**Hand-over after the visit: living-room console**

The customer sells furniture online to households that keep a television and its players in the living room and serve food from the same cabinet. They want a low TV media console on legs, with closed storage behind doors and open shelves for the players. They expect 2,000 a year.

**Room and size**
- Wall space is 1,700 mm wide. Handles included, it may stand out 600 mm from the wall, with room for leads behind.
- The top should be 700 to 900 mm above the floor.
- Floors are uneven by up to 5 mm. Rooms are dry and heated.

**What it holds**
- A television with feet up to 1,300 mm apart and 300 mm deep. Allow 60 kg on the top.
- Three players in the open, in sight of the remote control, each up to 430 wide, 350 deep and 150 mm high.
- 15 kg in every compartment at once. A loaded shelf may sag 3 mm at most.
- Plugs up to 50 mm across must pass from every compartment to the wall side.
- Shelves behind doors should adjust over at least 100 mm in height.

**Doors**
- They open at least 95 degrees and stay shut without a latch to work.
- The gaps around them stay at 2 mm or more, also with the cabinet fully loaded. The customer has had returns over rubbing doors.

**Delivery and safety**
- It ships flat. The buyer puts it together with hand tools and no glue.
- Total mass is under 85 kg, so that two people can shift it.
- It must not tip with 60 kg at the front edge of the top and the doors open, and it needs a means of anchoring to the wall.

Processes and suppliers are open.

---

**What the brief asks of the structure**

I design for 700 N on the top and 200 N in each compartment, above the 60 kg and 15 kg asked. Strength is the easy part. The hard case is stiffness: the doors hang on the carcass, so any sinking of the middle shows in their gaps.

**Three players and two closed stores in 1,700 mm**

1. *Stack the players.* Side by side, three 430 mm players take 1,290 mm before any walls, which leaves 410 mm of the wall space for those walls and all closed storage. Stacked, they need one open bay. I make it 464 mm wide, with three openings 181 mm high.
2. *Put that bay in the middle, with a closed bay 475 mm wide on each side.* Four uprights then carry the top. On the end panels alone, a 25 mm top would span 1,450 mm and sag about 21 mm under 600 N.
3. *Overall 1,500 x 460 x 780 mm.* The width gives 1,300 mm television feet 100 mm to spare at each end. The height is three openings, two 18 mm shelves, two 25 mm slabs and 150 mm of leg and foot. The centre shelves are 410 mm deep, which leaves 60 mm for plugs behind a 350 mm player.

**Doors that leave the players in view**

4. *Hinged doors.* A sliding door pushed aside would cover the open bay and hide the players from the remote control. Each hinged door is 490 x 570 mm, set between top and bottom with 5 mm gaps, and with 3 mm at its hinged side. It covers the divider's front edge, so the divider is its stop and there is no gap on that side.
5. *Bought 35 mm cup hinges for inset doors,* two per door, 400 mm apart. They open 110 degrees, and a spring inside them closes the door and holds it. A door weighs about 4 kg, so the upper hinge is pulled with 40 N x 245/400, or 25 N.

**Keeping the middle from sinking**

6. *Two slab legs, two stretchers and a beam.* The legs stand 1,192 mm apart inside. At full load each divider brings about 1,000 N down, 355 mm from a leg. The bottom and two 25 x 55 oak stretchers alone would bend 4.8 mm when new, nearly all of the 5 mm gap over a door. A 40 x 110 pine beam between the legs brings this to 0.8 mm, and provides about four fifths of the base's stiffness.
   - A centre foot would also hold the middle. But it is a fifth point to set on an uneven floor, and set too high it makes the cabinet rock.
   - The beam stands at mid depth. The front stretcher hides it from a seated eye, 1.1 m up, that is nearer than about 2.9 m.
7. *A 25 mm top.* With 700 N in the middle of a closed bay it sags 0.9 mm towards the door (475 mm span, E about 3,000 N/mm²). An 18 mm top would sag 2.3 mm.
8. *18 mm dividers, shelves and doors.* At 25 mm these would add about 9 kg and use up the mass limit. A bay shelf under 200 N in its middle sags 0.8 mm when new.

**Joints that a buyer can close without glue**

9. *Cams above, screws below.* Cams draw the top onto the uprights, with no screw heads on the surface that is seen. The dividers' cams face the closed bays. The bottom is held by 5 x 50 screws from underneath. Dowels 8 mm across locate the uprights between top and bottom, and the rails between the legs.
10. *M6 bolts into threaded inserts* hold the bottom to the legs. Their heads lie sunk in the closed bays' floors.
11. *4 mm backs in grooves on all four edges* keep the box square. The bay backs stand 16 mm further forward, so a divider's two 6 mm grooves never lie opposite each other in its 18 mm.

**Shelves, leads and uneven floors**

12. Each shelf rests on four angle supports and is screwed to the rear two. A load on the front edge of a centre shelf, ahead of its supports, therefore can't tip it. The closed bays have five support heights at 32 mm pitch.
13. Each of the seven compartments has a 65 mm hole in its back, clear of the shelf at every height.
14. Four feet on M6 studs turn by a 10 mm hexagon. Ten turns raise a corner 10 mm, with 15 mm of stud still engaged.

**How each family is made at 2,000 a year**

- *Panels and doors:* MDF bought with oak-print faces, cut, grooved and drilled on a CNC router, which needs no dedicated tooling. Seen edges get 2 mm ABS band, so panels are cut 2 mm smaller there. Holes in the uprights' ends are drilled on a boring jig.
- *Backs:* routed from 4 mm MDF, with play in the grooves.
- *Legs:* three 18 mm MDF layers glued together, routed, jig-drilled and banded.
- *Stretchers and beam:* planed oak and pine, cut to length, bored and varnished.
- *Bought:* edge band, hinges, pulls, cams and bolts, dowels, screws, inserts, feet, shelf supports, bumpers and wall straps.

**Assembly, with the rear open as long as it is needed**

1. Fit inserts, feet, cam bolts and dowels to the legs. Set the stretchers and beam between them and turn six cams.
2. Dowel the uprights to the bottom, lay this on its back and drive eight screws from below.
3. Stand it on the base and bolt it down.
4. Push in the supports, lay in the shelves and drive their rear screws with a stubby screwdriver.
5. Slide the three backs down their grooves.
6. Screw the cam bolts into the top, lower it on and turn eight cams.
7. Fit straps, bumpers and hinge plates. Hang the doors with their pulls on.
8. Level the feet, adjust the doors and fix the straps to the wall.

**Check against the brief**

| Target | Verdict |
|---|---|
| Width 1,700 mm | Met: 1,500, or about 1,570 with the doors open 95 degrees. At the full 110 degrees the pulls reach about 140 mm past each end, so a wall or cupboard close beside the cabinet stops the doors earlier |
| 600 mm from the wall | Met: 488 over the pulls, plus 20 for leads |
| Top at 700 to 900 mm | Met: 780, or 790 with the feet wound out |
| Floor uneven by 5 mm | Met: 10 mm of adjustment |
| Television feet 1,300 x 300 mm | Met: top 1,500 x 460 |
| 60 kg on top, 15 kg per compartment | Designed for 700 N and 200 N; load test to be done |
| Three players in the open | Met: 464 wide, 177 high under the supports' screws, 410 deep |
| Shelf sag 3 mm | Met when new at 0.8; creep to be tested |
| 50 mm plugs | Met: 65 mm holes |
| Shelf adjustment 100 mm | Met: 128 |
| Doors open 95 degrees, stay shut | Met: 110, sprung hinges |
| Door gaps 2 mm, loaded | Not shown: by calculation 2.6 at the free corner, and 2.1 at the tightest spot with the 60 kg asked, but 1.9 there with 700 N, so next to nothing to spare on a guessed creep. The 5 mm gap over the doors must grow to 7 before release; load and creep test to be done |
| Flat-packed, hand tools, no glue | Met: the thickest piece is a 54 mm leg, and the buyer's joints are screws, cams, dowels and push fits; the bumpers are self-adhesive |
| Mass 85 kg | Met: about 75 (0.090 m³ of MDF at 750 kg/m³ is 67, rails 5, fittings the rest) |
| No tipping | Met: 700 N at the front edge is 30 mm ahead of the front feet, 21 Nm. The cabinet's weight holds with about 130 Nm, or 110 with the doors open |
| Wall anchoring | Met with two straps; wall screws and plugs depend on the wall and are not supplied |

The tightest target is the gap over each door. Unloaded it is 5 mm. At full design load the dividers sink 0.8 mm when new. In a dry, heated room the beam both creeps and shrinks, and I allow as much again for each: 2.4 mm in all, which leaves 5 - 2.4 = 2.6 mm at the door's free corner. A 3 mm gap would leave only 0.6 mm there. A deeper beam would help too, but would show more.

With the 700 N in the middle of a closed bay, the top comes down over the middle of the door by half of the divider's 2.4 mm and by its own sag of 0.9 mm. The top creeps too, and I allow as much again: 1.2 + 0.9 + 0.9 = 3.0 mm, which leaves 2.0 mm. The tightest spot is a third of the door's width in from its free edge. There the top comes down by two thirds of the divider's 2.4 mm and by 0.85 of its own 1.8 mm: 1.6 + 1.5 = 3.1 mm, which leaves 1.9 mm, just under the limit. The 60 kg asked is 590 N, which makes this 1.6 + 1.5 x 590/700 = 2.9 mm and leaves 2.1 mm. That is next to nothing to spare, and the gap then looks uneven. MDF may also creep by more than I allow. So the doors must be cut shorter, for a 7 mm gap above them: the same sum then leaves 7 - 3.1 = 3.9 mm with 700 N. The model still has 5 mm. The load test must therefore also measure the gap along the whole top edge of a door, when new and again after creep.

Other trade-offs:
- A closed bay breathes only through its two holes and the narrow gaps around its door, so a hot amplifier belongs in the open bay.
- Moving a closed-bay shelf means reaching two screws nearly 400 mm in.
- The pulls' 144 mm centres are less common than 128 or 160.

design.py (build123d, millimetres) builds the pieces and their assembly, and ends with product, the parts list, where each made piece names the folder of its shop programs. Its other words: bodies: what moves as one, the first standing still; joins: how the copies of a body hold; joints: a tree, each at 0 in the pose drawn; holds_by: the pair that keeps a setting, or hand, or load; stops: copies that meet at the end of a range; loops: pins that close a linkage; order: each copy with the way it comes from, and how far; show: about six seconds of the product at work; comes_out: pulls right out; carries: the load of its use; yearly: how many are made in a year; spec: the ratings, loads, sizes and flows of such a product.

FILE: design.py
"""Flat-pack media console: two inset doors, an open centre bay and two slab legs."""
from build123d import *


# Carcass: MDF bought with oak-print faces. Sizes are over the edge bands, so a panel is cut a band smaller at each banded edge
WIDTH, DEPTH, HEIGHT = 1500, 460, 780
THICK, BOARD = 25, 18  # top, bottom and sides; dividers, shelves and doors: the nearest stock sheets
EASE = 1.5  # radius on the edges
BAND_T = 2  # oak-print ABS edge band
OPEN_W = 464  # centre bay
FOOT_D, FOOT_H, FOOT_INSET = 35, 10, 27
FOOT_HEX, FOOT_HEX_H = 10, 5  # spanner hexagon over the pad
LEG_T, LEG_H = 3 * BOARD, 140  # glued up from three layers; drawn and cut as one block
LEG_INSET, LEG_SETBACK = 100, 3
STRETCHER_H, STRETCHER_SETBACK = 55, 48  # the rear one mirrors the front one
STRETCHER_T = 25  # solid oak
BEAM_T, BEAM_H = 40, 110  # pine beam between the legs: it carries the dividers, so that the doors keep their gap
BACK_INSET = 18
BACK_STAGGER = 16  # the bay backs stand further in, so that a divider's two grooves don't lie opposite
BACK_T, GROOVE_W, GROOVE_DEEP, BACK_PLAY = 4, 4.5, 6, 0.4
CABLE_D = 65
CABLE_DROP = 45  # the lower two centre openings have their cable holes close under the shelves
SHELF_SETBACK, SHELF_PLAY = 30, 1.5
BAY_SHELF_SETBACK = 45  # clear of the open door's edge
DOOR_GAP, DOOR_SETBACK = 3, 3  # the gap at the hinged side
DOOR_END_GAP = 5  # above and below: the loaded top comes down towards the door
BUMPER_D, BUMPER_H, BUMPER_SPAN = 8, 2, 500

# Bought T-bar pulls
BAR_D, BAR_L, BAR_CHAMFER = 10, 192, 0.5
RING_SPAN, RING_W, RING_DEEP = 110, 1.3, 0.4
POST_D, POST_L, POST_SPAN, PULL_INSET = 8, 26, 144, 47
M4, M4_PITCH, M4_CLEAR, POST_TAP = 4, 0.7, 4.5, 10

# Knock-down fittings of the 32 mm system
PITCH = 32
FIXING_YS = (3 * PITCH, 11 * PITCH)  # cams and carcass screws, from the front
DOWEL_D, DOWEL_L, DOWEL_IN_FACE, DOWEL_SPAN = 8, 30, 11, 34
BEAM_DOWEL_SPANS = (20, 2 * PITCH)  # across and up
CAM_D, CAM_H, CAM_REACH, CAM_AXIS = 15, 13.5, 34, 9  # 15 mm cam, 34 mm bolt
BOLT_BORE, BOLT_THREAD_L, PILOT_D = 8, 15, 5
SCREW_D, SCREW_L, SCREW_HEAD, SCREW_PILOT, SCREW_CLEAR = 5, 50, 7, 3.5, 5.5  # 5 x 50 carcass screw
INSERT_D, INSERT_L, INSERT_PILOT, INSERT_DEEP = 10, 25, 8.5, 28  # M6 screw-in insert
LEG_BOLT_L, RECESS_D, RECESS_DEEP = 40, 20, 6  # head and washer lie sunk in the cupboard's floor
M6, M6_CLEAR, WASHER_D, WASHER_T = 6, 7, 18, 1.6
PIN_D, PIN_L, PIN_DROP, PIN_ROWS = 5, 8, 10, 5  # 5 mm shelf support; rows in the closed bays
SUPPORT_SETBACK = 96  # of the centre shelves' front supports
TAB_L, TAB_T, TAB_HOLE_X, SHELF_SCREW_L = 18, 1.2, 12, 13  # the rear supports are screwed to their shelf
WOOD_D, WOOD_L, WOOD_PILOT = 3.5, 16, 2.5
STRAP_X, STRAP_W, STRAP_L, STRAP_T = 600, 20, 250, 1.2
STRAP_SCREW_D, STRAP_SCREW_L, STRAP_PILOT = 4.2, 32, 3.2
PUSH_FIT = 0.2  # the flutes of dowels and the ribs of shelf pins bite into the board by this much; drawn plain
END_ROOM = 1  # a blind hole is this much deeper than what goes into it

# 35 mm cup hinge for inset doors: x from the side's inner face, y from the door's inner face
HINGE_SPAN, OPENING = 400, 110
CUP_D, CUP_DEEP, CUP_INSET = 35, 13, 22.5
CUP_SCREW_SPAN, CUP_SCREW_OFFSET, FLANGE_T = 48, 6, 2.5  # 48/6 screw pattern
PLATE_Y, RAIL_H, ARM_H, ARM_SCREW_Y = 37, 16, 22, 55  # 37/32 cross plate
PLATE_TRAVEL = 4  # its slots set the door's height, 2 up or down
LINK_W, LINK_T, PIVOT_D = 10, 2.4, 3
REAR_LINK = ((28.5, 18), (24, 5), (13.5, 0))  # arm pivot, bow, cup pivot
FRONT_LINK = ((36.5, -2), (28, -9), (18.5, -7.5))


def pair(span):
    return (-span / 2, span / 2)


# Places that follow from these
HANDS = (-1, 1)
BASE_Z = FOOT_H + LEG_H
DECK_Z, TOP_Z = BASE_Z + THICK, HEIGHT - THICK
INNER_H = TOP_Z - DECK_Z
MID_Z = DECK_Z + INNER_H / 2
SIDE_X, DIVIDER_X = WIDTH / 2 - THICK, OPEN_W / 2
BAY_W = SIDE_X - DIVIDER_X - BOARD
BAY_X = SIDE_X - BAY_W / 2
DOOR_W, DOOR_H = SIDE_X - DOOR_GAP - DIVIDER_X, INNER_H - 2 * DOOR_END_GAP
DOOR_Y = DOOR_SETBACK + BOARD
DIVIDER_Y = DOOR_Y + BUMPER_H
BACK_Y = DEPTH - BACK_INSET
BAY_BACK_Y = BACK_Y - BACK_STAGGER
GROOVES = [(x, y + GROOVE_W / 2, w + 2 * (GROOVE_DEEP + GROOVE_W))  # middle and length, in top and bottom
           for x, y, w in ((-BAY_X, BAY_BACK_Y, BAY_W), (0, BACK_Y, OPEN_W), (BAY_X, BAY_BACK_Y, BAY_W))]
OPENING_H = (INNER_H - 2 * BOARD) / 3
OPEN_SHELF_ZS = (OPENING_H, 2 * OPENING_H + BOARD)  # undersides, above the deck
BAY_SHELF_Z = (INNER_H - BOARD) / 2
OPEN_PIN_YS, BAY_PIN_YS = (SUPPORT_SETBACK, BACK_Y - PITCH), (BAY_SHELF_SETBACK + PITCH, BAY_BACK_Y - PITCH)
CABLE_Z = INNER_H - OPENING_H / 2
LEG_X, LEG_L = WIDTH / 2 - LEG_INSET - LEG_T, DEPTH - 2 * LEG_SETBACK
STRETCHER_Y = DEPTH / 2 - STRETCHER_SETBACK - STRETCHER_T  # inner faces, from the middle
LEG_BOLT_Y, FOOT_SPAN = DEPTH / 2 - FIXING_YS[0], LEG_L - 2 * FOOT_INSET
STRETCHER_DOWELS = [(y, z - STRETCHER_H / 2) for y in pair(2 * STRETCHER_Y + STRETCHER_T) for z in pair(DOWEL_SPAN)]
BEAM_DOWELS = [(y, z - BEAM_H / 2) for y in pair(BEAM_DOWEL_SPANS[0]) for z in pair(BEAM_DOWEL_SPANS[1])]
DOWEL_YS = (FIXING_YS[0] - PITCH, FIXING_YS[1] + PITCH)
UPRIGHT_XS = [s * x for x in (SIDE_X + THICK / 2, DIVIDER_X + BOARD / 2) for s in HANDS]
CAM_FACES = [(s * x, s * way) for x, way in ((SIDE_X, -1), (DIVIDER_X + BOARD, 1)) for s in HANDS]
CUP_X = DOOR_GAP + CUP_INSET
PULL_X = DOOR_GAP + DOOR_W - PULL_INSET
X, Y, Z = Vector(1, 0, 0), Vector(0, 1, 0), Vector(0, 0, 1)
ON_BASE = (Align.CENTER, Align.CENTER, Align.MIN)
HANGING = (Align.CENTER, Align.CENTER, Align.MAX)
FROM_FRONT = (Align.CENTER, Align.MIN, Align.MIN)


def facing(point, way):
    return Plane(point, z_dir=way).location


def bore(points, way, diameter, depth=None):
    with Locations(*[facing(p, way) for p in points]):
        Hole(diameter / 2, depth)


def block(xs, ys, zs, mode=Mode.ADD):
    with Locations((sum(xs) / 2, sum(ys) / 2, sum(zs) / 2)):
        Box(*[abs(b - a) for a, b in (xs, ys, zs)], mode=mode)


def turned(outline):
    """A round body about z from its (radius, z) corners."""
    with BuildPart() as body:
        with BuildSketch(Plane.XZ):
            Polygon(*outline, align=None)
        revolve(axis=Axis.Z)
    return body.part


# ---------------------------------------------------------------- wooden pieces
def deck(z, way):
    """What top and bottom share: the slab, with the backs' grooves and the dowel holes in its face at z."""
    with BuildPart() as slab:
        block(pair(WIDTH - 2 * BAND_T), (BAND_T, DEPTH), (0, THICK))
        with BuildSketch(Plane.XY.offset(z)):
            for x, y, length in GROOVES:
                with Locations((x, y)):
                    SlotOverall(length, GROOVE_W)
        extrude(amount=-way * GROOVE_DEEP, mode=Mode.SUBTRACT)
        bore([(x, y, z) for x in UPRIGHT_XS for y in DOWEL_YS], Z, DOWEL_D, DOWEL_IN_FACE + END_ROOM)
    return slab.part


def make_top():
    with BuildPart() as top:
        add(deck(0, -1))
        bore([(x - way * CAM_AXIS, y, 0) for x, way in CAM_FACES for y in FIXING_YS], Z, PILOT_D, BOLT_THREAD_L + END_ROOM)
        bore([(s * STRAP_X, DEPTH, THICK / 2) for s in HANDS], Y, STRAP_PILOT, STRAP_SCREW_L - END_ROOM)
    return top.part


def make_bottom():
    with BuildPart() as bottom:
        add(deck(THICK, 1))
        with Locations(*[facing((x, y, 0), -Z) for x in UPRIGHT_XS for y in FIXING_YS]):
            CounterSinkHole(SCREW_CLEAR / 2, SCREW_HEAD / 2, counter_sink_angle=90)
        with Locations(*[(s * (LEG_X + LEG_T / 2), DEPTH / 2 + y, THICK) for s in HANDS for y in pair(2 * LEG_BOLT_Y)]):
            CounterBoreHole(M6_CLEAR / 2, RECESS_D / 2, RECESS_DEEP)
    return bottom.part


def upright(thickness, front, way):
    """What sides and dividers share. The face toward the closed bay lies at x = 0 and looks along way."""
    middle = -way * thickness / 2
    rows = [BAY_SHELF_Z - PIN_DROP + (k - PIN_ROWS // 2) * PITCH for k in range(PIN_ROWS)]
    with BuildPart() as panel:
        block((0, -way * thickness), (front + BAND_T, DEPTH), (0, INNER_H))
        block((0, -way * GROOVE_DEEP), (BAY_BACK_Y, BAY_BACK_Y + GROOVE_W), (0, INNER_H), Mode.SUBTRACT)
        bore([(0, y, INNER_H - CAM_REACH) for y in FIXING_YS], X, CAM_D, CAM_H)
        bore([(-way * CAM_AXIS, y, INNER_H) for y in FIXING_YS], Z, BOLT_BORE, CAM_REACH)
        bore([(middle, y, z) for y in DOWEL_YS for z in (0, INNER_H)], Z, DOWEL_D, DOWEL_L - DOWEL_IN_FACE + END_ROOM)
        bore([(middle, y, 0) for y in FIXING_YS], Z, SCREW_PILOT, SCREW_L - THICK + 3 * END_ROOM)
        bore([(0, y, z) for y in BAY_PIN_YS for z in rows], X, PIN_D, PIN_L + END_ROOM)
    return panel.part


def make_side(hand):
    with BuildPart() as side:
        add(upright(THICK, 0, -hand))
        plate_holes = [(0, DOOR_Y + PLATE_Y, INNER_H / 2 + z + dz) for z in pair(HINGE_SPAN) for dz in pair(PITCH)]
        bore(plate_holes, X, WOOD_PILOT, WOOD_L - FLANGE_T + END_ROOM)
    return side.part


def make_divider(hand):
    open_face = -hand * BOARD
    with BuildPart() as divider:
        add(upright(BOARD, DIVIDER_Y, hand))
        block((open_face, open_face + hand * GROOVE_DEEP), (BACK_Y, BACK_Y + GROOVE_W), (0, INNER_H), Mode.SUBTRACT)
        bore([(open_face, y, z - PIN_DROP) for y in OPEN_PIN_YS for z in OPEN_SHELF_ZS], X, PIN_D, PIN_L + END_ROOM)
    return divider.part


def back(bay_width, hole_zs):
    """A back with a cable and air hole for each compartment, at these heights above the deck."""
    lap = 2 * (GROOVE_DEEP - BACK_PLAY)
    with BuildPart() as sheet:
        Box(bay_width + lap, BACK_T, INNER_H + lap, align=FROM_FRONT)
        bore([(0, 0, GROOVE_DEEP + z) for z in hole_zs], Y, CABLE_D)
    return sheet.part


def make_centre_back():
    return back(OPEN_W, [CABLE_Z, *[z - CABLE_DROP for z in OPEN_SHELF_ZS]])


def make_bay_back():
    return back(BAY_W, [CABLE_Z, INNER_H - CABLE_Z])


def shelf(bay_width, front, back_y, screw_y):
    with BuildPart() as board:
        block(pair(bay_width - 2 * SHELF_PLAY), (front + BAND_T, back_y - SHELF_PLAY), (0, BOARD))
        bore([(x, screw_y, 0) for x in pair(bay_width - 2 * TAB_HOLE_X)], Z, WOOD_PILOT, SHELF_SCREW_L)
    return board.part


def make_centre_shelf():
    return shelf(OPEN_W, SHELF_SETBACK, BACK_Y, OPEN_PIN_YS[1])


def make_bay_shelf():
    return shelf(BAY_W, BAY_SHELF_SETBACK, BAY_BACK_Y, BAY_PIN_YS[1])


def make_door():
    """In the hinge's frame. It is alike above and below its middle, so it hangs on either hand."""
    with BuildPart() as door:
        block((DOOR_GAP + BAND_T, DOOR_GAP + DOOR_W - BAND_T), (-BOARD, 0), pair(DOOR_H - 2 * BAND_T))
        bore([(CUP_X, 0, z) for z in pair(HINGE_SPAN)], Y, CUP_D, CUP_DEEP)
        cup_holes = [(CUP_X + CUP_SCREW_OFFSET, 0, z + dz) for z in pair(HINGE_SPAN) for dz in pair(CUP_SCREW_SPAN)]
        bore(cup_holes, Y, WOOD_PILOT, WOOD_L - FLANGE_T + END_ROOM)
        bore([(PULL_X, 0, z) for z in pair(POST_SPAN)], Y, M4_CLEAR)
    return door.part


def make_leg():
    """The inner face lies at x = 0, the top at z = 0."""
    with BuildPart() as leg:
        block((0, LEG_T), pair(LEG_L - 2 * BAND_T), (BAND_T - LEG_H, 0))
        bore([(0, y, z) for y, z in STRETCHER_DOWELS + BEAM_DOWELS], X, DOWEL_D, DOWEL_IN_FACE + END_ROOM)
        cam_bolts = [(0, y, -STRETCHER_H / 2) for y in pair(2 * (STRETCHER_Y + CAM_AXIS))] + [(0, BEAM_T / 2 - CAM_AXIS, -BEAM_H / 2)]
        bore(cam_bolts, X, PILOT_D, BOLT_THREAD_L + END_ROOM)
        bore([(LEG_T / 2, y, 0) for y in pair(2 * LEG_BOLT_Y)], Z, INSERT_PILOT, INSERT_DEEP)
        bore([(LEG_T / 2, y, BAND_T - LEG_H) for y in pair(FOOT_SPAN)], Z, INSERT_PILOT, INSERT_DEEP)
    return leg.part


def make_stretcher():
    """The inner face, with the cams, lies at y = 0."""
    ends = pair(2 * LEG_X)
    with BuildPart() as stretcher:
        block(ends, (0, STRETCHER_T), pair(STRETCHER_H))
        fillet(stretcher.edges().filter_by(Axis.X), EASE)
        bore([(x, 0, 0) for x in pair(2 * (LEG_X - CAM_REACH))], Y, CAM_D, CAM_H)
        bore([(x, CAM_AXIS, 0) for x in ends], X, BOLT_BORE, CAM_REACH)
        bore([(x, STRETCHER_T / 2, z) for x in ends for z in pair(DOWEL_SPAN)], X, DOWEL_D, DOWEL_L - DOWEL_IN_FACE + END_ROOM)
    return stretcher.part


def make_beam():
    """Its top lies at z = 0. The two cams go in from opposite faces, so that both legs are alike."""
    ends = pair(2 * LEG_X)
    with BuildPart() as beam:
        block(ends, pair(BEAM_T), (-BEAM_H, 0))
        fillet(beam.edges().filter_by(Axis.X), EASE)
        bore([(s * (LEG_X - CAM_REACH), s * BEAM_T / 2, -BEAM_H / 2) for s in HANDS], Y, CAM_D, CAM_H)
        bore([(s * LEG_X, s * (BEAM_T / 2 - CAM_AXIS), -BEAM_H / 2) for s in HANDS], X, BOLT_BORE, CAM_REACH)
        bore([(x, y, z) for x in ends for y, z in BEAM_DOWELS], X, DOWEL_D, DOWEL_L - DOWEL_IN_FACE + END_ROOM)
    return beam.part


# ---------------------------------------------------------------- bought edge band and fittings
def make_band(length, width, free_ends=False, holes=()):
    """Along x, with its glue face at z = 0, as the edge bander leaves it: flush, its edges and free ends rounded."""
    with BuildPart() as band:
        Box(length, width, BAND_T, align=ON_BASE)
        outer = band.edges().group_by(Axis.Z)
        fillet(outer[1] + outer[2] if free_ends else outer[2].filter_by(Axis.X), EASE)
        for x in holes:
            bore([(x, 0, 0)], Z, INSERT_D + 1)
    return band.part


def make_pull():
    """Its posts stand on the door at y = 0."""
    with BuildPart() as pull:
        with Locations((0, -POST_L, 0)):
            Cylinder(BAR_D / 2, BAR_L)
        chamfer(pull.edges().filter_by(GeomType.CIRCLE), BAR_CHAMFER)
        with BuildSketch(Plane.XZ.offset(POST_L)):
            with Locations(*[(BAR_D / 2, z) for z in pair(RING_SPAN)]):
                Rectangle(2 * RING_DEEP, RING_W)
        revolve(axis=Axis((0, -POST_L, 0), Z), mode=Mode.SUBTRACT)
        with Locations(*[facing((0, 0, z), Y) for z in pair(POST_SPAN)]):
            Cylinder(POST_D / 2, POST_L, align=HANGING)
            Hole(M4 / 2, POST_TAP)
    return pull.part


def make_screw(d, length, head_d, head_h=0, point=0, key=0):
    """A domed head on z = 0, or with no head_h a countersunk one under it."""
    r, rim = d / 2, head_d / 2
    head = [(r, 0), (rim, 0), (rim, 0.4 * head_h), (0.6 * rim, head_h), (0, head_h)] if head_h else [(r, r - rim), (rim, 0), (0, 0)]
    tip = [(0.2, -length), (r, point - length)] if point else [(r, -length)]
    with BuildPart() as screw:
        add(turned([(0, -length), *tip, *head]))
        with BuildSketch(Plane.XY.offset(head_h)):
            if key:
                RegularPolygon(key / 2, 6, major_radius=False)
            else:
                Rectangle(d, d / 5)
                Rectangle(d / 5, d)
        extrude(amount=-d / 3, mode=Mode.SUBTRACT)
    return screw.part


def make_ring(bore_d, outer_d, height):
    return turned([(bore_d / 2, 0), (outer_d / 2, 0), (outer_d / 2, height), (bore_d / 2, height)])


def make_dowel():
    with BuildPart() as dowel:
        with Locations((0, 0, -DOWEL_IN_FACE)):
            Cylinder((DOWEL_D + PUSH_FIT) / 2, DOWEL_L, align=ON_BASE)
        chamfer(dowel.edges().filter_by(GeomType.CIRCLE), 1)
    return dowel.part


def make_cam_bolt():
    neck, head = CAM_REACH - CAM_D / 2 - 1, CAM_REACH - 3.2
    return turned([(0, -BOLT_THREAD_L), (3, -BOLT_THREAD_L), (3, 0), (3.5, 0), (3.5, neck), (1.8, neck),
                   (1.8, head), (3.25, head), (3.25, CAM_REACH), (0, CAM_REACH)])


def make_cam():
    """Locked: the bolt comes from -x, and the mouth has turned away to +x."""
    with BuildPart() as cam:
        Cylinder(CAM_D / 2 - 0.1, CAM_H, align=HANGING)
        with BuildSketch(Plane.XY.offset(-CAM_H)):
            with Locations((0.8, 0)):
                Circle(4.8)  # eccentric ramp behind the bolt's head
            Rectangle(CAM_D, 7, align=(Align.MIN, Align.CENTER))
        extrude(amount=8, mode=Mode.SUBTRACT)
        block(pair(CAM_D), (-4.5, CAM_D), (-CAM_AXIS - 1.9, -CAM_AXIS + 1.9), Mode.SUBTRACT)  # slot for the neck
        Box(8, 1.4, 5, mode=Mode.SUBTRACT)
        Box(1.4, 8, 5, mode=Mode.SUBTRACT)
    return cam.part


def make_foot():
    with BuildPart() as foot:
        with Locations((0, 0, -FOOT_HEX_H)):
            Cylinder(FOOT_D / 2, FOOT_H - FOOT_HEX_H, align=HANGING)
        fillet(foot.edges().sort_by(Axis.Z)[0], 3)
        with BuildSketch():
            RegularPolygon(FOOT_HEX / 2, 6, major_radius=False)
        extrude(amount=-FOOT_HEX_H)
        Cylinder(M6 / 2, INSERT_L, align=ON_BASE)
    return foot.part


def make_support():
    """The upright's face lies at x = 0, the shelf's underside at z = 0."""
    with BuildPart() as support:
        with BuildSketch(Plane.YZ):
            Rectangle(12, 17, align=(Align.CENTER, Align.MAX))
        extrude(amount=TAB_T)
        fillet(support.edges().filter_by(Axis.X).group_by(Axis.Z)[0], 3)
        block((0, TAB_L), pair(12), (-TAB_T, 0))
        bore([(TAB_HOLE_X, 0, 0)], Z, WOOD_D + 0.5)
        with Locations(facing((0, 0, -PIN_DROP), -X)):
            Cylinder((PIN_D + PUSH_FIT) / 2, PIN_L, align=ON_BASE)
    return support.part


def make_strap():
    with BuildPart() as strap:
        block(pair(STRAP_W), (0, STRAP_T), (STRAP_W / 2 - STRAP_L, STRAP_W / 2))
        bore([(0, 0, 0), (0, 0, STRAP_W - STRAP_L)], Y, M4_CLEAR)
    return strap.part


def make_hinge_plate():
    with BuildPart() as plate:
        with BuildSketch(Plane.YZ):
            with Locations((PLATE_Y, 0)):
                SlotOverall(PITCH + 16, 16, rotation=90)
        extrude(amount=FLANGE_T)
        block((0, RAIL_H), (PLATE_Y - 12, ARM_SCREW_Y + 8), pair(LINK_W))
        for width, depth, taper in ((WOOD_D + 0.1, FLANGE_T, 0), (2 * WOOD_D, WOOD_D / 2, 45)):  # slots and their countersinks
            with BuildSketch(Plane.YZ.offset(FLANGE_T)):
                with Locations(*[(PLATE_Y, z) for z in pair(PITCH)]):
                    SlotOverall(width + PLATE_TRAVEL, width, rotation=90)
            extrude(amount=-depth, taper=taper, mode=Mode.SUBTRACT)
        bore([(RAIL_H, ARM_SCREW_Y, 0)], X, M4, 10)
    return plate.part

def make_hinge_arm():
    # The closing spring and the side adjusting screw inside it are left undrawn
    with BuildPart() as arm:
        with BuildSketch() as cheek:
            Polygon((10, 66), (10, 26), (25, 15), (33.5, 7), (33.5, -5), (39.5, -5), (39.5, 14), (ARM_H, 42), (ARM_H, 66), align=None)
            fillet(cheek.vertices(), 2.5)
        extrude(amount=LINK_W / 2 + 1.5, both=True)
        block((0, 40), (-6, 22), pair(LINK_W + 0.2), Mode.SUBTRACT)
        block((0, RAIL_H), (0, 66), pair(LINK_W + 0.2), Mode.SUBTRACT)
        block((0, ARM_H), (ARM_SCREW_Y - 4, 66), pair(M4 + 0.2), Mode.SUBTRACT)  # the fork slides under the plate's screw
        with Locations(REAR_LINK[0], FRONT_LINK[0]):
            Cylinder(PIVOT_D / 2, LINK_W + 1)
    return arm.part

def make_hinge_link(points):
    with BuildPart() as link:
        with BuildSketch():
            SlotArc(Edge.make_three_point_arc(*points), LINK_T)
            with Locations(points[0], points[2]):
                Circle(PIVOT_D / 2 + 1)
                Circle(PIVOT_D / 2 + 0.03, mode=Mode.SUBTRACT)
        extrude(amount=LINK_W / 2, both=True)
    return link.part


def make_hinge_cup():
    with BuildPart() as cup:
        with Locations(facing((CUP_X, 0, 0), Y)):
            Cylinder(CUP_D / 2 - 0.1, CUP_DEEP - 0.2, align=HANGING)
        with BuildSketch(Plane.XZ):
            with Locations((CUP_X + CUP_SCREW_OFFSET, 0)):
                RectangleRounded(22, CUP_SCREW_SPAN + 14, 8)
        extrude(amount=-FLANGE_T)
        with Locations(REAR_LINK[2]):
            Cylinder(PIVOT_D, LINK_W + 4)
        block((9.5, CUP_X), (-12, 4), pair(LINK_W + 0.2), Mode.SUBTRACT)
        block((CUP_X, 40.5), (-12, 4), pair(LINK_W + 4), Mode.SUBTRACT)
        with Locations(REAR_LINK[2], FRONT_LINK[2]):
            Cylinder(PIVOT_D / 2, LINK_W + 1)
        with Locations(*[facing((CUP_X + CUP_SCREW_OFFSET, FLANGE_T, z), Y) for z in pair(CUP_SCREW_SPAN)]):
            CounterSinkHole(WOOD_D / 2, WOOD_D, counter_sink_angle=90)
    return cup.part


# ---------------------------------------------------------------- where the copies go, left before right
DOORS = [Pos(-SIDE_X, DOOR_Y, MID_Z), Pos(SIDE_X, DOOR_Y, MID_Z) * Rot(0, 180, 0)]
HINGES = [door * Pos(0, 0, z) for door in DOORS for z in pair(HINGE_SPAN)]
PULL_HOLES = [door * Pos(PULL_X, 0, z) for door in DOORS for z in pair(POST_SPAN)]
LEGS = [Pos(s * LEG_X, DEPTH / 2, BASE_Z) * Rot(0, 0, 90 - 90 * s) for s in HANDS]
LEG_BOLTS = [leg * Pos(LEG_T / 2, y, 0) for leg in LEGS for y in pair(2 * LEG_BOLT_Y)]
FEET = [leg * Pos(LEG_T / 2, y, -LEG_H) for leg in LEGS for y in pair(FOOT_SPAN)]
STRETCHERS = [Pos(0, DEPTH / 2 + s * STRETCHER_Y, BASE_Z - STRETCHER_H / 2) * Rot(0, 0, 90 - 90 * s) for s in HANDS]
CAMS = [Plane((s * (LEG_X - CAM_REACH), DEPTH / 2 + y, BASE_Z - height / 2), -s * X, way * Y) for s in HANDS
        for y, height, way in ((-STRETCHER_Y, STRETCHER_H, 1), (STRETCHER_Y, STRETCHER_H, -1), (s * BEAM_T / 2, BEAM_H, s))]
CAMS += [Plane((x, y, TOP_Z - CAM_REACH), -Z, way * X) for x, way in CAM_FACES for y in FIXING_YS]
DOWELS = [leg * facing((0, y, z), -X) for leg in LEGS for y, z in STRETCHER_DOWELS + BEAM_DOWELS]
DOWELS += [facing((x, y, z), way) for z, way in ((DECK_Z, Z), (TOP_Z, -Z)) for x in UPRIGHT_XS for y in DOWEL_YS]
SHELVES = [(0, OPEN_W, OPEN_PIN_YS, z) for z in OPEN_SHELF_ZS] + [(s * BAY_X, BAY_W, BAY_PIN_YS, BAY_SHELF_Z) for s in HANDS]
SUPPORTS = [Pos(x + s * w / 2, y, DECK_Z + z) * Rot(0, 0, 90 + 90 * s) for s in HANDS for x, w, ys, z in SHELVES for y in ys]
STRAPS = [Pos(s * STRAP_X, DEPTH, TOP_Z + THICK / 2) for s in HANDS]


def strip(middle, along, outward):
    return Plane(middle, along, outward).location


# Edge bands: their sizes, the panels that they are glued to, and their places. The edge bander cuts them from the roll,
# glues and trims them; here each goes on ready trimmed
SLAB_ZS, DOOR_X = (BASE_Z + THICK / 2, TOP_Z + THICK / 2), DOOR_GAP + DOOR_W / 2
SLAB_NAMES, DOOR_NAMES, LEG_NAMES = ["Bottom-1", "Top-1"], ["Door-1", "Door-2"], ["Leg-1", "Leg-2"]
UPRIGHTS = ["Left side-1", "Right side-1", "Left divider-1", "Right divider-1"]
SHELF_NAMES = ["Centre shelf-1", "Centre shelf-2", "Bay shelf-1", "Bay shelf-2"]
BANDS = {
    "Front band": ((WIDTH, THICK, True), SLAB_NAMES, [strip((0, BAND_T, z), X, -Y) for z in SLAB_ZS]),
    "End band": ((DEPTH - BAND_T, THICK), SLAB_NAMES,
                 [strip((s * (WIDTH / 2 - BAND_T), (DEPTH + BAND_T) / 2, z), Y, s * X) for z in SLAB_ZS for s in HANDS]),
    "Side band": ((INNER_H, THICK), UPRIGHTS[:2], [strip((x, BAND_T, MID_Z), Z, -Y) for x in UPRIGHT_XS[:2]]),
    "Divider band": ((INNER_H, BOARD), UPRIGHTS[2:], [strip((x, DIVIDER_Y + BAND_T, MID_Z), Z, -Y) for x in UPRIGHT_XS[2:]]),
    "Centre shelf band": ((OPEN_W - 2 * SHELF_PLAY, BOARD, True), SHELF_NAMES[:2],
                          [strip((0, SHELF_SETBACK + BAND_T, DECK_Z + z + BOARD / 2), X, -Y) for z in OPEN_SHELF_ZS]),
    "Bay shelf band": ((BAY_W - 2 * SHELF_PLAY, BOARD, True), SHELF_NAMES[2:],
                       [strip((s * BAY_X, BAY_SHELF_SETBACK + BAND_T, MID_Z), X, -Y) for s in HANDS]),
    "Door end band": ((DOOR_W - 2 * BAND_T, BOARD), DOOR_NAMES,
                      [at * strip((DOOR_X, -BOARD / 2, s * (DOOR_H / 2 - BAND_T)), X, s * Z) for at in DOORS for s in HANDS]),
    "Door side band": ((DOOR_H, BOARD, True), DOOR_NAMES,
                       [at * strip((DOOR_X + s * (DOOR_W / 2 - BAND_T), -BOARD / 2, 0), Z, s * X) for at in DOORS for s in HANDS]),
    "Sole band": ((LEG_L - 2 * BAND_T, LEG_T, False, pair(FOOT_SPAN)), LEG_NAMES,
                  [at * strip((LEG_T / 2, 0, BAND_T - LEG_H), Y, -Z) for at in LEGS]),
    "Leg band": ((LEG_H, LEG_T, True), LEG_NAMES,
                 [at * strip((LEG_T / 2, s * (LEG_L / 2 - BAND_T), -LEG_H / 2), Z, s * Y) for at in LEGS for s in HANDS]),
}

if __name__ == "__main__":
    door, leg, stretcher, bay_back = make_door(), make_leg(), make_stretcher(), make_bay_back()
    centre_shelf, bay_shelf, pull = make_centre_shelf(), make_bay_shelf(), make_pull()
    band = {name: make_band(*size) for name, (size, _, _) in BANDS.items()}
    cam, cam_bolt, dowel, foot, support, strap = make_cam(), make_cam_bolt(), make_dowel(), make_foot(), make_support(), make_strap()
    plate, arm, cup = make_hinge_plate(), make_hinge_arm(), make_hinge_cup()
    rear_link, front_link = make_hinge_link(REAR_LINK), make_hinge_link(FRONT_LINK)
    insert, washer, strap_washer = make_ring(M6, INSERT_D, INSERT_L), make_ring(6.4, WASHER_D, WASHER_T), make_ring(4.3, 12, 1)
    carcass_screw, leg_bolt = make_screw(SCREW_D, SCREW_L, SCREW_HEAD, key=3), make_screw(M6, LEG_BOLT_L, 10.5, 3.3, key=4)
    pull_screw, arm_screw = make_screw(M4, 25, 8, 3.1), make_screw(M4, 12, 8, 3.1)
    hinge_screw, strap_screw = make_screw(WOOD_D, WOOD_L, 7, point=4.2), make_screw(STRAP_SCREW_D, STRAP_SCREW_L, 8, 3.5, point=3.4)
    shelf_screw = make_screw(WOOD_D, SHELF_SCREW_L, 6.6, 2.9, point=2.8)
    bumper = turned([(0, 0), (BUMPER_D / 2, 0), (3.35, -BUMPER_H), (0, -BUMPER_H)])
    assembly = Compound(children=[
        Pos(0, 0, BASE_Z) * make_bottom(),  # Bottom-1
        Pos(0, 0, TOP_Z) * make_top(),  # Top-1
        Pos(-SIDE_X, 0, DECK_Z) * make_side(-1),  # Left side-1
        Pos(SIDE_X, 0, DECK_Z) * make_side(1),  # Right side-1
        Pos(-DIVIDER_X - BOARD, 0, DECK_Z) * make_divider(-1),  # Left divider-1
        Pos(DIVIDER_X + BOARD, 0, DECK_Z) * make_divider(1),  # Right divider-1
        Pos(0, BACK_Y, DECK_Z - GROOVE_DEEP) * make_centre_back(),  # Centre back-1
        *[Pos(s * BAY_X, BAY_BACK_Y, DECK_Z - GROOVE_DEEP) * bay_back for s in HANDS],  # Bay back
        *[Pos(0, 0, DECK_Z + z) * centre_shelf for z in OPEN_SHELF_ZS],  # Centre shelf
        *[Pos(s * BAY_X, 0, DECK_Z + BAY_SHELF_Z) * bay_shelf for s in HANDS],  # Bay shelf
        *[at * leg for at in LEGS],  # Leg
        *[at * stretcher for at in STRETCHERS],  # Stretcher
        Pos(0, DEPTH / 2, BASE_Z) * make_beam(),  # Beam-1
        *[at * door for at in DOORS],  # Door
        *[at * band["Front band"] for at in BANDS["Front band"][2]],  # Front band
        *[at * band["End band"] for at in BANDS["End band"][2]],  # End band
        *[at * band["Side band"] for at in BANDS["Side band"][2]],  # Side band
        *[at * band["Divider band"] for at in BANDS["Divider band"][2]],  # Divider band
        *[at * band["Centre shelf band"] for at in BANDS["Centre shelf band"][2]],  # Centre shelf band
        *[at * band["Bay shelf band"] for at in BANDS["Bay shelf band"][2]],  # Bay shelf band
        *[at * band["Door end band"] for at in BANDS["Door end band"][2]],  # Door end band
        *[at * band["Door side band"] for at in BANDS["Door side band"][2]],  # Door side band
        *[at * band["Sole band"] for at in BANDS["Sole band"][2]],  # Sole band
        *[at * band["Leg band"] for at in BANDS["Leg band"][2]],  # Leg band
        *[at * Pos(PULL_X, -BOARD, 0) * pull for at in DOORS],  # Pull
        *[at * facing((0, 0, 0), Y) * pull_screw for at in PULL_HOLES],  # Pull screw
        *[at * plate for at in HINGES],  # Hinge plate
        *[at * arm for at in HINGES],  # Hinge arm
        *[at * rear_link for at in HINGES],  # Hinge rear link
        *[at * front_link for at in HINGES],  # Hinge front link
        *[at * cup for at in HINGES],  # Hinge cup
        *[at * facing((ARM_H, ARM_SCREW_Y, 0), X) * arm_screw for at in HINGES],  # Arm screw
        *[at * facing((FLANGE_T, PLATE_Y, z), X) * hinge_screw for at in HINGES for z in pair(PITCH)],  # Plate screw
        *[at * facing((CUP_X + CUP_SCREW_OFFSET, FLANGE_T, z), Y) * hinge_screw for at in HINGES for z in pair(CUP_SCREW_SPAN)],  # Cup screw
        *[facing((x, DIVIDER_Y, MID_Z + z), Y) * bumper for x in UPRIGHT_XS[2:] for z in pair(BUMPER_SPAN)],  # Bumper
        *[at.location * cam for at in CAMS],  # Cam
        *[at.location * facing((-CAM_REACH, 0, -CAM_AXIS), X) * cam_bolt for at in CAMS],  # Cam bolt
        *[at * dowel for at in DOWELS],  # Dowel
        *[facing((x, y, BASE_Z), -Z) * carcass_screw for x in UPRIGHT_XS for y in FIXING_YS],  # Carcass screw
        *[at * Rot(180, 0, 0) * insert for at in LEG_BOLTS],  # Insert
        *[at * insert for at in FEET],  # Insert
        *[at * Pos(0, 0, THICK - RECESS_DEEP) * washer for at in LEG_BOLTS],  # Leg washer
        *[at * Pos(0, 0, THICK - RECESS_DEEP + WASHER_T) * leg_bolt for at in LEG_BOLTS],  # Leg bolt
        *[at * foot for at in FEET],  # Foot
        *[at * support for at in SUPPORTS],  # Shelf support
        *[at * facing((TAB_HOLE_X, 0, -TAB_T), -Z) * shelf_screw for at in SUPPORTS[1::2]],  # Shelf screw
        *[at * strap for at in STRAPS],  # Wall strap
        *[at * facing((0, STRAP_T, 0), Y) * strap_washer for at in STRAPS],  # Strap washer
        *[at * facing((0, STRAP_T + 1, 0), Y) * strap_screw for at in STRAPS],  # Strap screw
    ])


# ---------------------------------------------------------------- the product
def copies(name, last, first=1):
    return [f"{name}-{k}" for k in range(first, last + 1)]


def share(name, each, k):
    """The k-th lot of so many copies: 0 for the left hand, 1 for the right."""
    return copies(name, each * (k + 1), each * k + 1)


def put(names, way, travel=60):
    return {"put": names, "from": way, "travel": travel}


def thread(male, d, pitch, start, end):
    return {"male": male, "d": d, "pitch": pitch, "from": start, "to": end}


def panel(folder):
    return {"folder": folder, "material": "MDF", "finish": "oak"}


def fitting(name, material, finish, *threads):
    return {"bought": name, "material": material, "finish": finish, "threads": list(threads)}


def banded(host, *more):
    """A panel as a group: the maker glues on its bands, and more may be fitted before it goes in."""
    bands = [put([name], at.z_axis.direction) for name, owner, at in BAND_COPIES if owner == host]
    return {"group": host.lower(), "steps": [{"put": [host]}, *bands, *more]}


def groups(*hosts):
    return [f"@{host.lower()}" for host in hosts]


def lock_cam(k):
    at = CAMS[k]
    return {**put([f"Cam-{k + 1}"], at.z_dir, 20), "turn": {"at": at.origin, "axis": at.z_dir, "angle": 180}}


def pivot(k, point):
    return {"at": (HINGES[2 * k] * Pos(*point)).position, "axis": HANDS[k] * Z}


HINGE = {"bought": "concealed cup hinge 35 mm, inset, 110 degrees, self-closing", "material": "steel DC01", "finish": "nickel"}
SIDES = ("left", "right")
BAND_COPIES = [(f"{name}-{k + 1}", hosts[k * len(hosts) // len(places)], at) for name, (_, hosts, places) in BANDS.items() for k, at in enumerate(places)]
DOWELLED = [*[("Leg-1", rail) for rail in ("Stretcher-2", "Stretcher-1", "Beam-1", "Beam-1")],
            *[("Leg-2", rail) for rail in ("Stretcher-1", "Stretcher-2", "Beam-1", "Beam-1")],
            *[(slab, wall) for slab in SLAB_NAMES for wall in UPRIGHTS]]  # the hosts of each pair of dowels
SHELF_WALLS = ["Left divider-1", "Left divider-1", "Left side-1", "Right divider-1",  # at each shelf's left end
               "Right divider-1", "Right divider-1", "Left divider-1", "Right side-1"]  # and at its right end

product = {
    "name": "Media console with two doors and open shelves",
    "yearly": 2000,
    "pieces": {
        **{name: panel(name.lower().replace(" ", "_")) for name in (
            "Top", "Bottom", "Left side", "Right side", "Left divider", "Right divider", "Centre back", "Bay back",
            "Centre shelf", "Bay shelf", "Door", "Leg")},
        "Stretcher": {"folder": "stretcher", "material": "oak", "finish": "oak"},
        "Beam": {"folder": "beam", "material": "pine", "finish": "oak"},  # its varnish is tinted to match
        **{name: fitting(f"oak-print ABS edge band {size[1]} x {BAND_T}, {size[0]:g} off the roll", "ABS", "oak") for name, (size, _, _) in BANDS.items()},
        "Pull": fitting(f"T-bar pull {BAR_D} x {BAR_L}, {POST_SPAN} centres, M4", "steel", "#5c4238 paint",
                        *[thread(False, M4, M4_PITCH, [0, 0, z], [0, -POST_TAP, z]) for z in pair(POST_SPAN)]),
        "Hinge arm": HINGE, "Hinge rear link": HINGE, "Hinge front link": HINGE, "Hinge cup": HINGE,
        "Hinge plate": fitting("cross mounting plate 37/32", "zinc", "nickel",
                               thread(False, M4, M4_PITCH, [RAIL_H, ARM_SCREW_Y, 0], [RAIL_H - 10, ARM_SCREW_Y, 0])),
        "Cam": fitting("cam lock 15 x 13.5", "zinc", "zinc"),
        "Cam bolt": fitting("cam connecting bolt 6 x 34", "steel", "zinc steel", thread(True, 6, -2, 0 * Z, -BOLT_THREAD_L * Z)),
        "Dowel": fitting("fluted beech dowel 8 x 30", "beech", "beech"),
        "Carcass screw": fitting("confirmat screw 5 x 50, hex socket", "steel", "zinc steel", thread(True, SCREW_D, -2, -8 * Z, -SCREW_L * Z)),
        "Insert": fitting("screw-in insert for wood M6 x 25", "zinc", "zinc",
                          thread(True, INSERT_D, -2.5, 0 * Z, INSERT_L * Z), thread(False, M6, 1, 0 * Z, INSERT_L * Z)),
        "Foot": fitting("levelling foot 35, M6 x 25 steel stud with 10 mm hexagon", "PA6", "black plastic", thread(True, M6, 1, 0 * Z, INSERT_L * Z)),
        "Shelf support": fitting("angle shelf support with screw hole, 5 mm pin", "steel", "nickel"),
        "Shelf screw": {"bought": f"TAPPING {WOOD_D}x{SHELF_SCREW_L}"},
        "Wall strap": fitting("anti-tip webbing strap 20 x 250", "fabric", "black fabric"),
        "Strap washer": fitting("ISO7093 M4 large washer", "steel", "zinc steel"),
        "Strap screw": {"bought": f"TAPPING {STRAP_SCREW_D}x{STRAP_SCREW_L}"},
        "Plate screw": {"bought": "WOOD 3.5x16"},
        "Cup screw": {"bought": "WOOD 3.5x16"},
        "Arm screw": {"bought": "ISO7045 M4x12"},
        "Pull screw": {"bought": "ISO7045 M4x25"},
        "Leg bolt": {"bought": f"ISO7380 M6x{LEG_BOLT_L}"},
        "Leg washer": fitting("ISO7093 M6 large washer", "steel", "zinc steel"),
        "Bumper": {"bought": "FOOT 8x2"},
    },
    "bodies": {"carcass": ["Bottom-1"]},  # doors and feet are added below
    "joins": [
        *[[name, host, "glue"] for name, host, _ in BAND_COPIES],  # hot melt
        *[[f"Bumper-{k + 1}", f"Divider band-{k // 2 + 1}", "glue"] for k in range(4)],  # by their own adhesive backing
        *[[dowel, host, "press"] for k, hosts in enumerate(DOWELLED) for host in hosts for dowel in share("Dowel", 2, k)],
        *[[support, wall, "press"] for k, wall in enumerate(SHELF_WALLS) for support in share("Shelf support", 2, k)],
        *[[name, support, "rests"] for k, name in enumerate(2 * SHELF_NAMES) for support in share("Shelf support", 2, k)],
    ],
    "joints": [], "loops": [], "stops": [],
    "order": [],
    "show": [
        {"move": {"left door": OPENING}, "seconds": 1.5},
        {"move": {"right door": OPENING}, "seconds": 1.5},
        {"seconds": 1},
        {"move": {"left door": 0, "right door": 0}, "seconds": 2},
    ],
    "carries": [{"on": ["Top-1"], "newtons": 700},
                *[{"on": [name], "newtons": 200} for name in SHELF_NAMES]],
    "spec": {"size": [WIDTH, DEPTH + POST_L + BAR_D / 2 - DOOR_SETBACK, HEIGHT]},  # over the pulls, without the wall straps
}

# Each door hangs on a four-bar linkage: arm, two links and cup. Its joint counts from the front links,
# which swing out and back, so it equals the door's own angle when shut and when wide open.
# The hinges set a door by 2 each way in height, depth and side; these clamped settings are no joints here
for k, side in enumerate(SIDES):
    door_body, front, rear = f"{side} door", f"{side} front links", f"{side} rear links"
    product["bodies"] |= {
        door_body: [name for piece, each in (("Door", 1), ("Door end band", 2), ("Door side band", 2), ("Pull", 1), ("Pull screw", 2),
                                            ("Hinge cup", 2), ("Cup screw", 4)) for name in share(piece, each, k)],
        front: share("Hinge front link", 2, k), rear: share("Hinge rear link", 2, k)}
    product["joints"] += [
        {"name": front, "type": "hinge", "on": "carcass", "moves": front, **pivot(k, FRONT_LINK[0])},
        {"name": rear, "type": "hinge", "on": "carcass", "moves": rear, **pivot(k, REAR_LINK[0])},
        {"name": door_body, "type": "hinge", "on": front, "moves": door_body, **pivot(k, FRONT_LINK[2]), "range": [0, OPENING],
         "holds_by": [f"Hinge cup-{2 * k + 1}", f"Hinge front link-{2 * k + 1}"]}]
    product["loops"] += [{"between": [rear, door_body], **pivot(k, REAR_LINK[2])}]
    product["stops"] += [
        {"joint": door_body, "at": 0, "between": [f"Door-{k + 1}", f"Bumper-{2 * k + 1}"]},
        {"joint": door_body, "at": OPENING, "between": [f"Hinge front link-{2 * k + 1}", f"Hinge rear link-{2 * k + 1}"]}]

# Each foot levels the cabinet over its first 10 turns, holds by its thread's friction, and can be screwed right out.
for k, at in enumerate(FEET, 1):
    product["bodies"][f"foot {k}"] = [f"Foot-{k}"]
    product["joints"] += [{"name": f"foot {k}", "type": "screw", "on": "carcass", "moves": f"foot {k}", "at": at.position, "axis": -Z,
                           "pitch": 1, "range": [0, 360 * (INSERT_L + 1)], "comes_out": True}]

# The owner lays the carcass on its back for the screws from below, and sets the cams in their bores before the panels meet;
# here all goes in upright, and each cam goes in just before its half turn
steps = product["order"]
for k, name in enumerate(LEG_NAMES):
    steps += [banded(name, put(share("Insert", 2, k), Z), put(share("Insert", 2, k + 2), -Z), put(share("Foot", 2, k), -Z),
                     put(share("Cam bolt", 3, k) + share("Dowel", 8, k), -HANDS[k] * X))]

steps += [
    *map(banded, UPRIGHTS + SHELF_NAMES), banded("Top-1", put(copies("Cam bolt", 14, 7), -Z)),
    banded("Bottom-1", put(share("Dowel", 8, 2), Z), put(groups(*UPRIGHTS), Z), put(copies("Carcass screw", 8), -Z)),
    {"put": groups("Leg-1")}, put([*copies("Stretcher", 2), "Beam-1"], X), put(groups("Leg-2"), X), *map(lock_cam, range(6)),
    put(groups("Bottom-1"), Z), put(copies("Leg washer", 4), Z), put(copies("Leg bolt", 4), Z),
    put(share("Shelf support", 8, 0), X), put(share("Shelf support", 8, 1), -X),
    {"put": groups(*SHELF_NAMES), "path": [5 * Z, -DEPTH * Y]}, put(copies("Shelf screw", 8), -Z),  # while the rear is still open
    put(["Centre back-1", *copies("Bay back", 2)], Z, 620), put(share("Dowel", 8, 3), Z), put(groups("Top-1"), Z), *map(lock_cam, range(6, 14)),
    put(copies("Wall strap", 2), Y), put(copies("Strap washer", 2), Y), put(copies("Strap screw", 2), Y), put(copies("Bumper", 4), -Y)]

# A door is hung standing open: its arms slide under the loose arm screws, which are then tightened; here it goes on shut
for k, name in enumerate(DOOR_NAMES):
    inward = -HANDS[k] * X
    steps += [
        put(share("Hinge plate", 2, k), inward), put(share("Plate screw", 4, k) + share("Arm screw", 2, k), inward),
        banded(name, *[put([f"Hinge {part}-{n}" for part in ("cup", "front link", "rear link", "arm")], Y) for n in (2 * k + 1, 2 * k + 2)],
               put(share("Cup screw", 4, k), Y), put(share("Pull", 1, k), -Y), put(share("Pull screw", 2, k), Y)),
        put(groups(name), -Y, 120)]
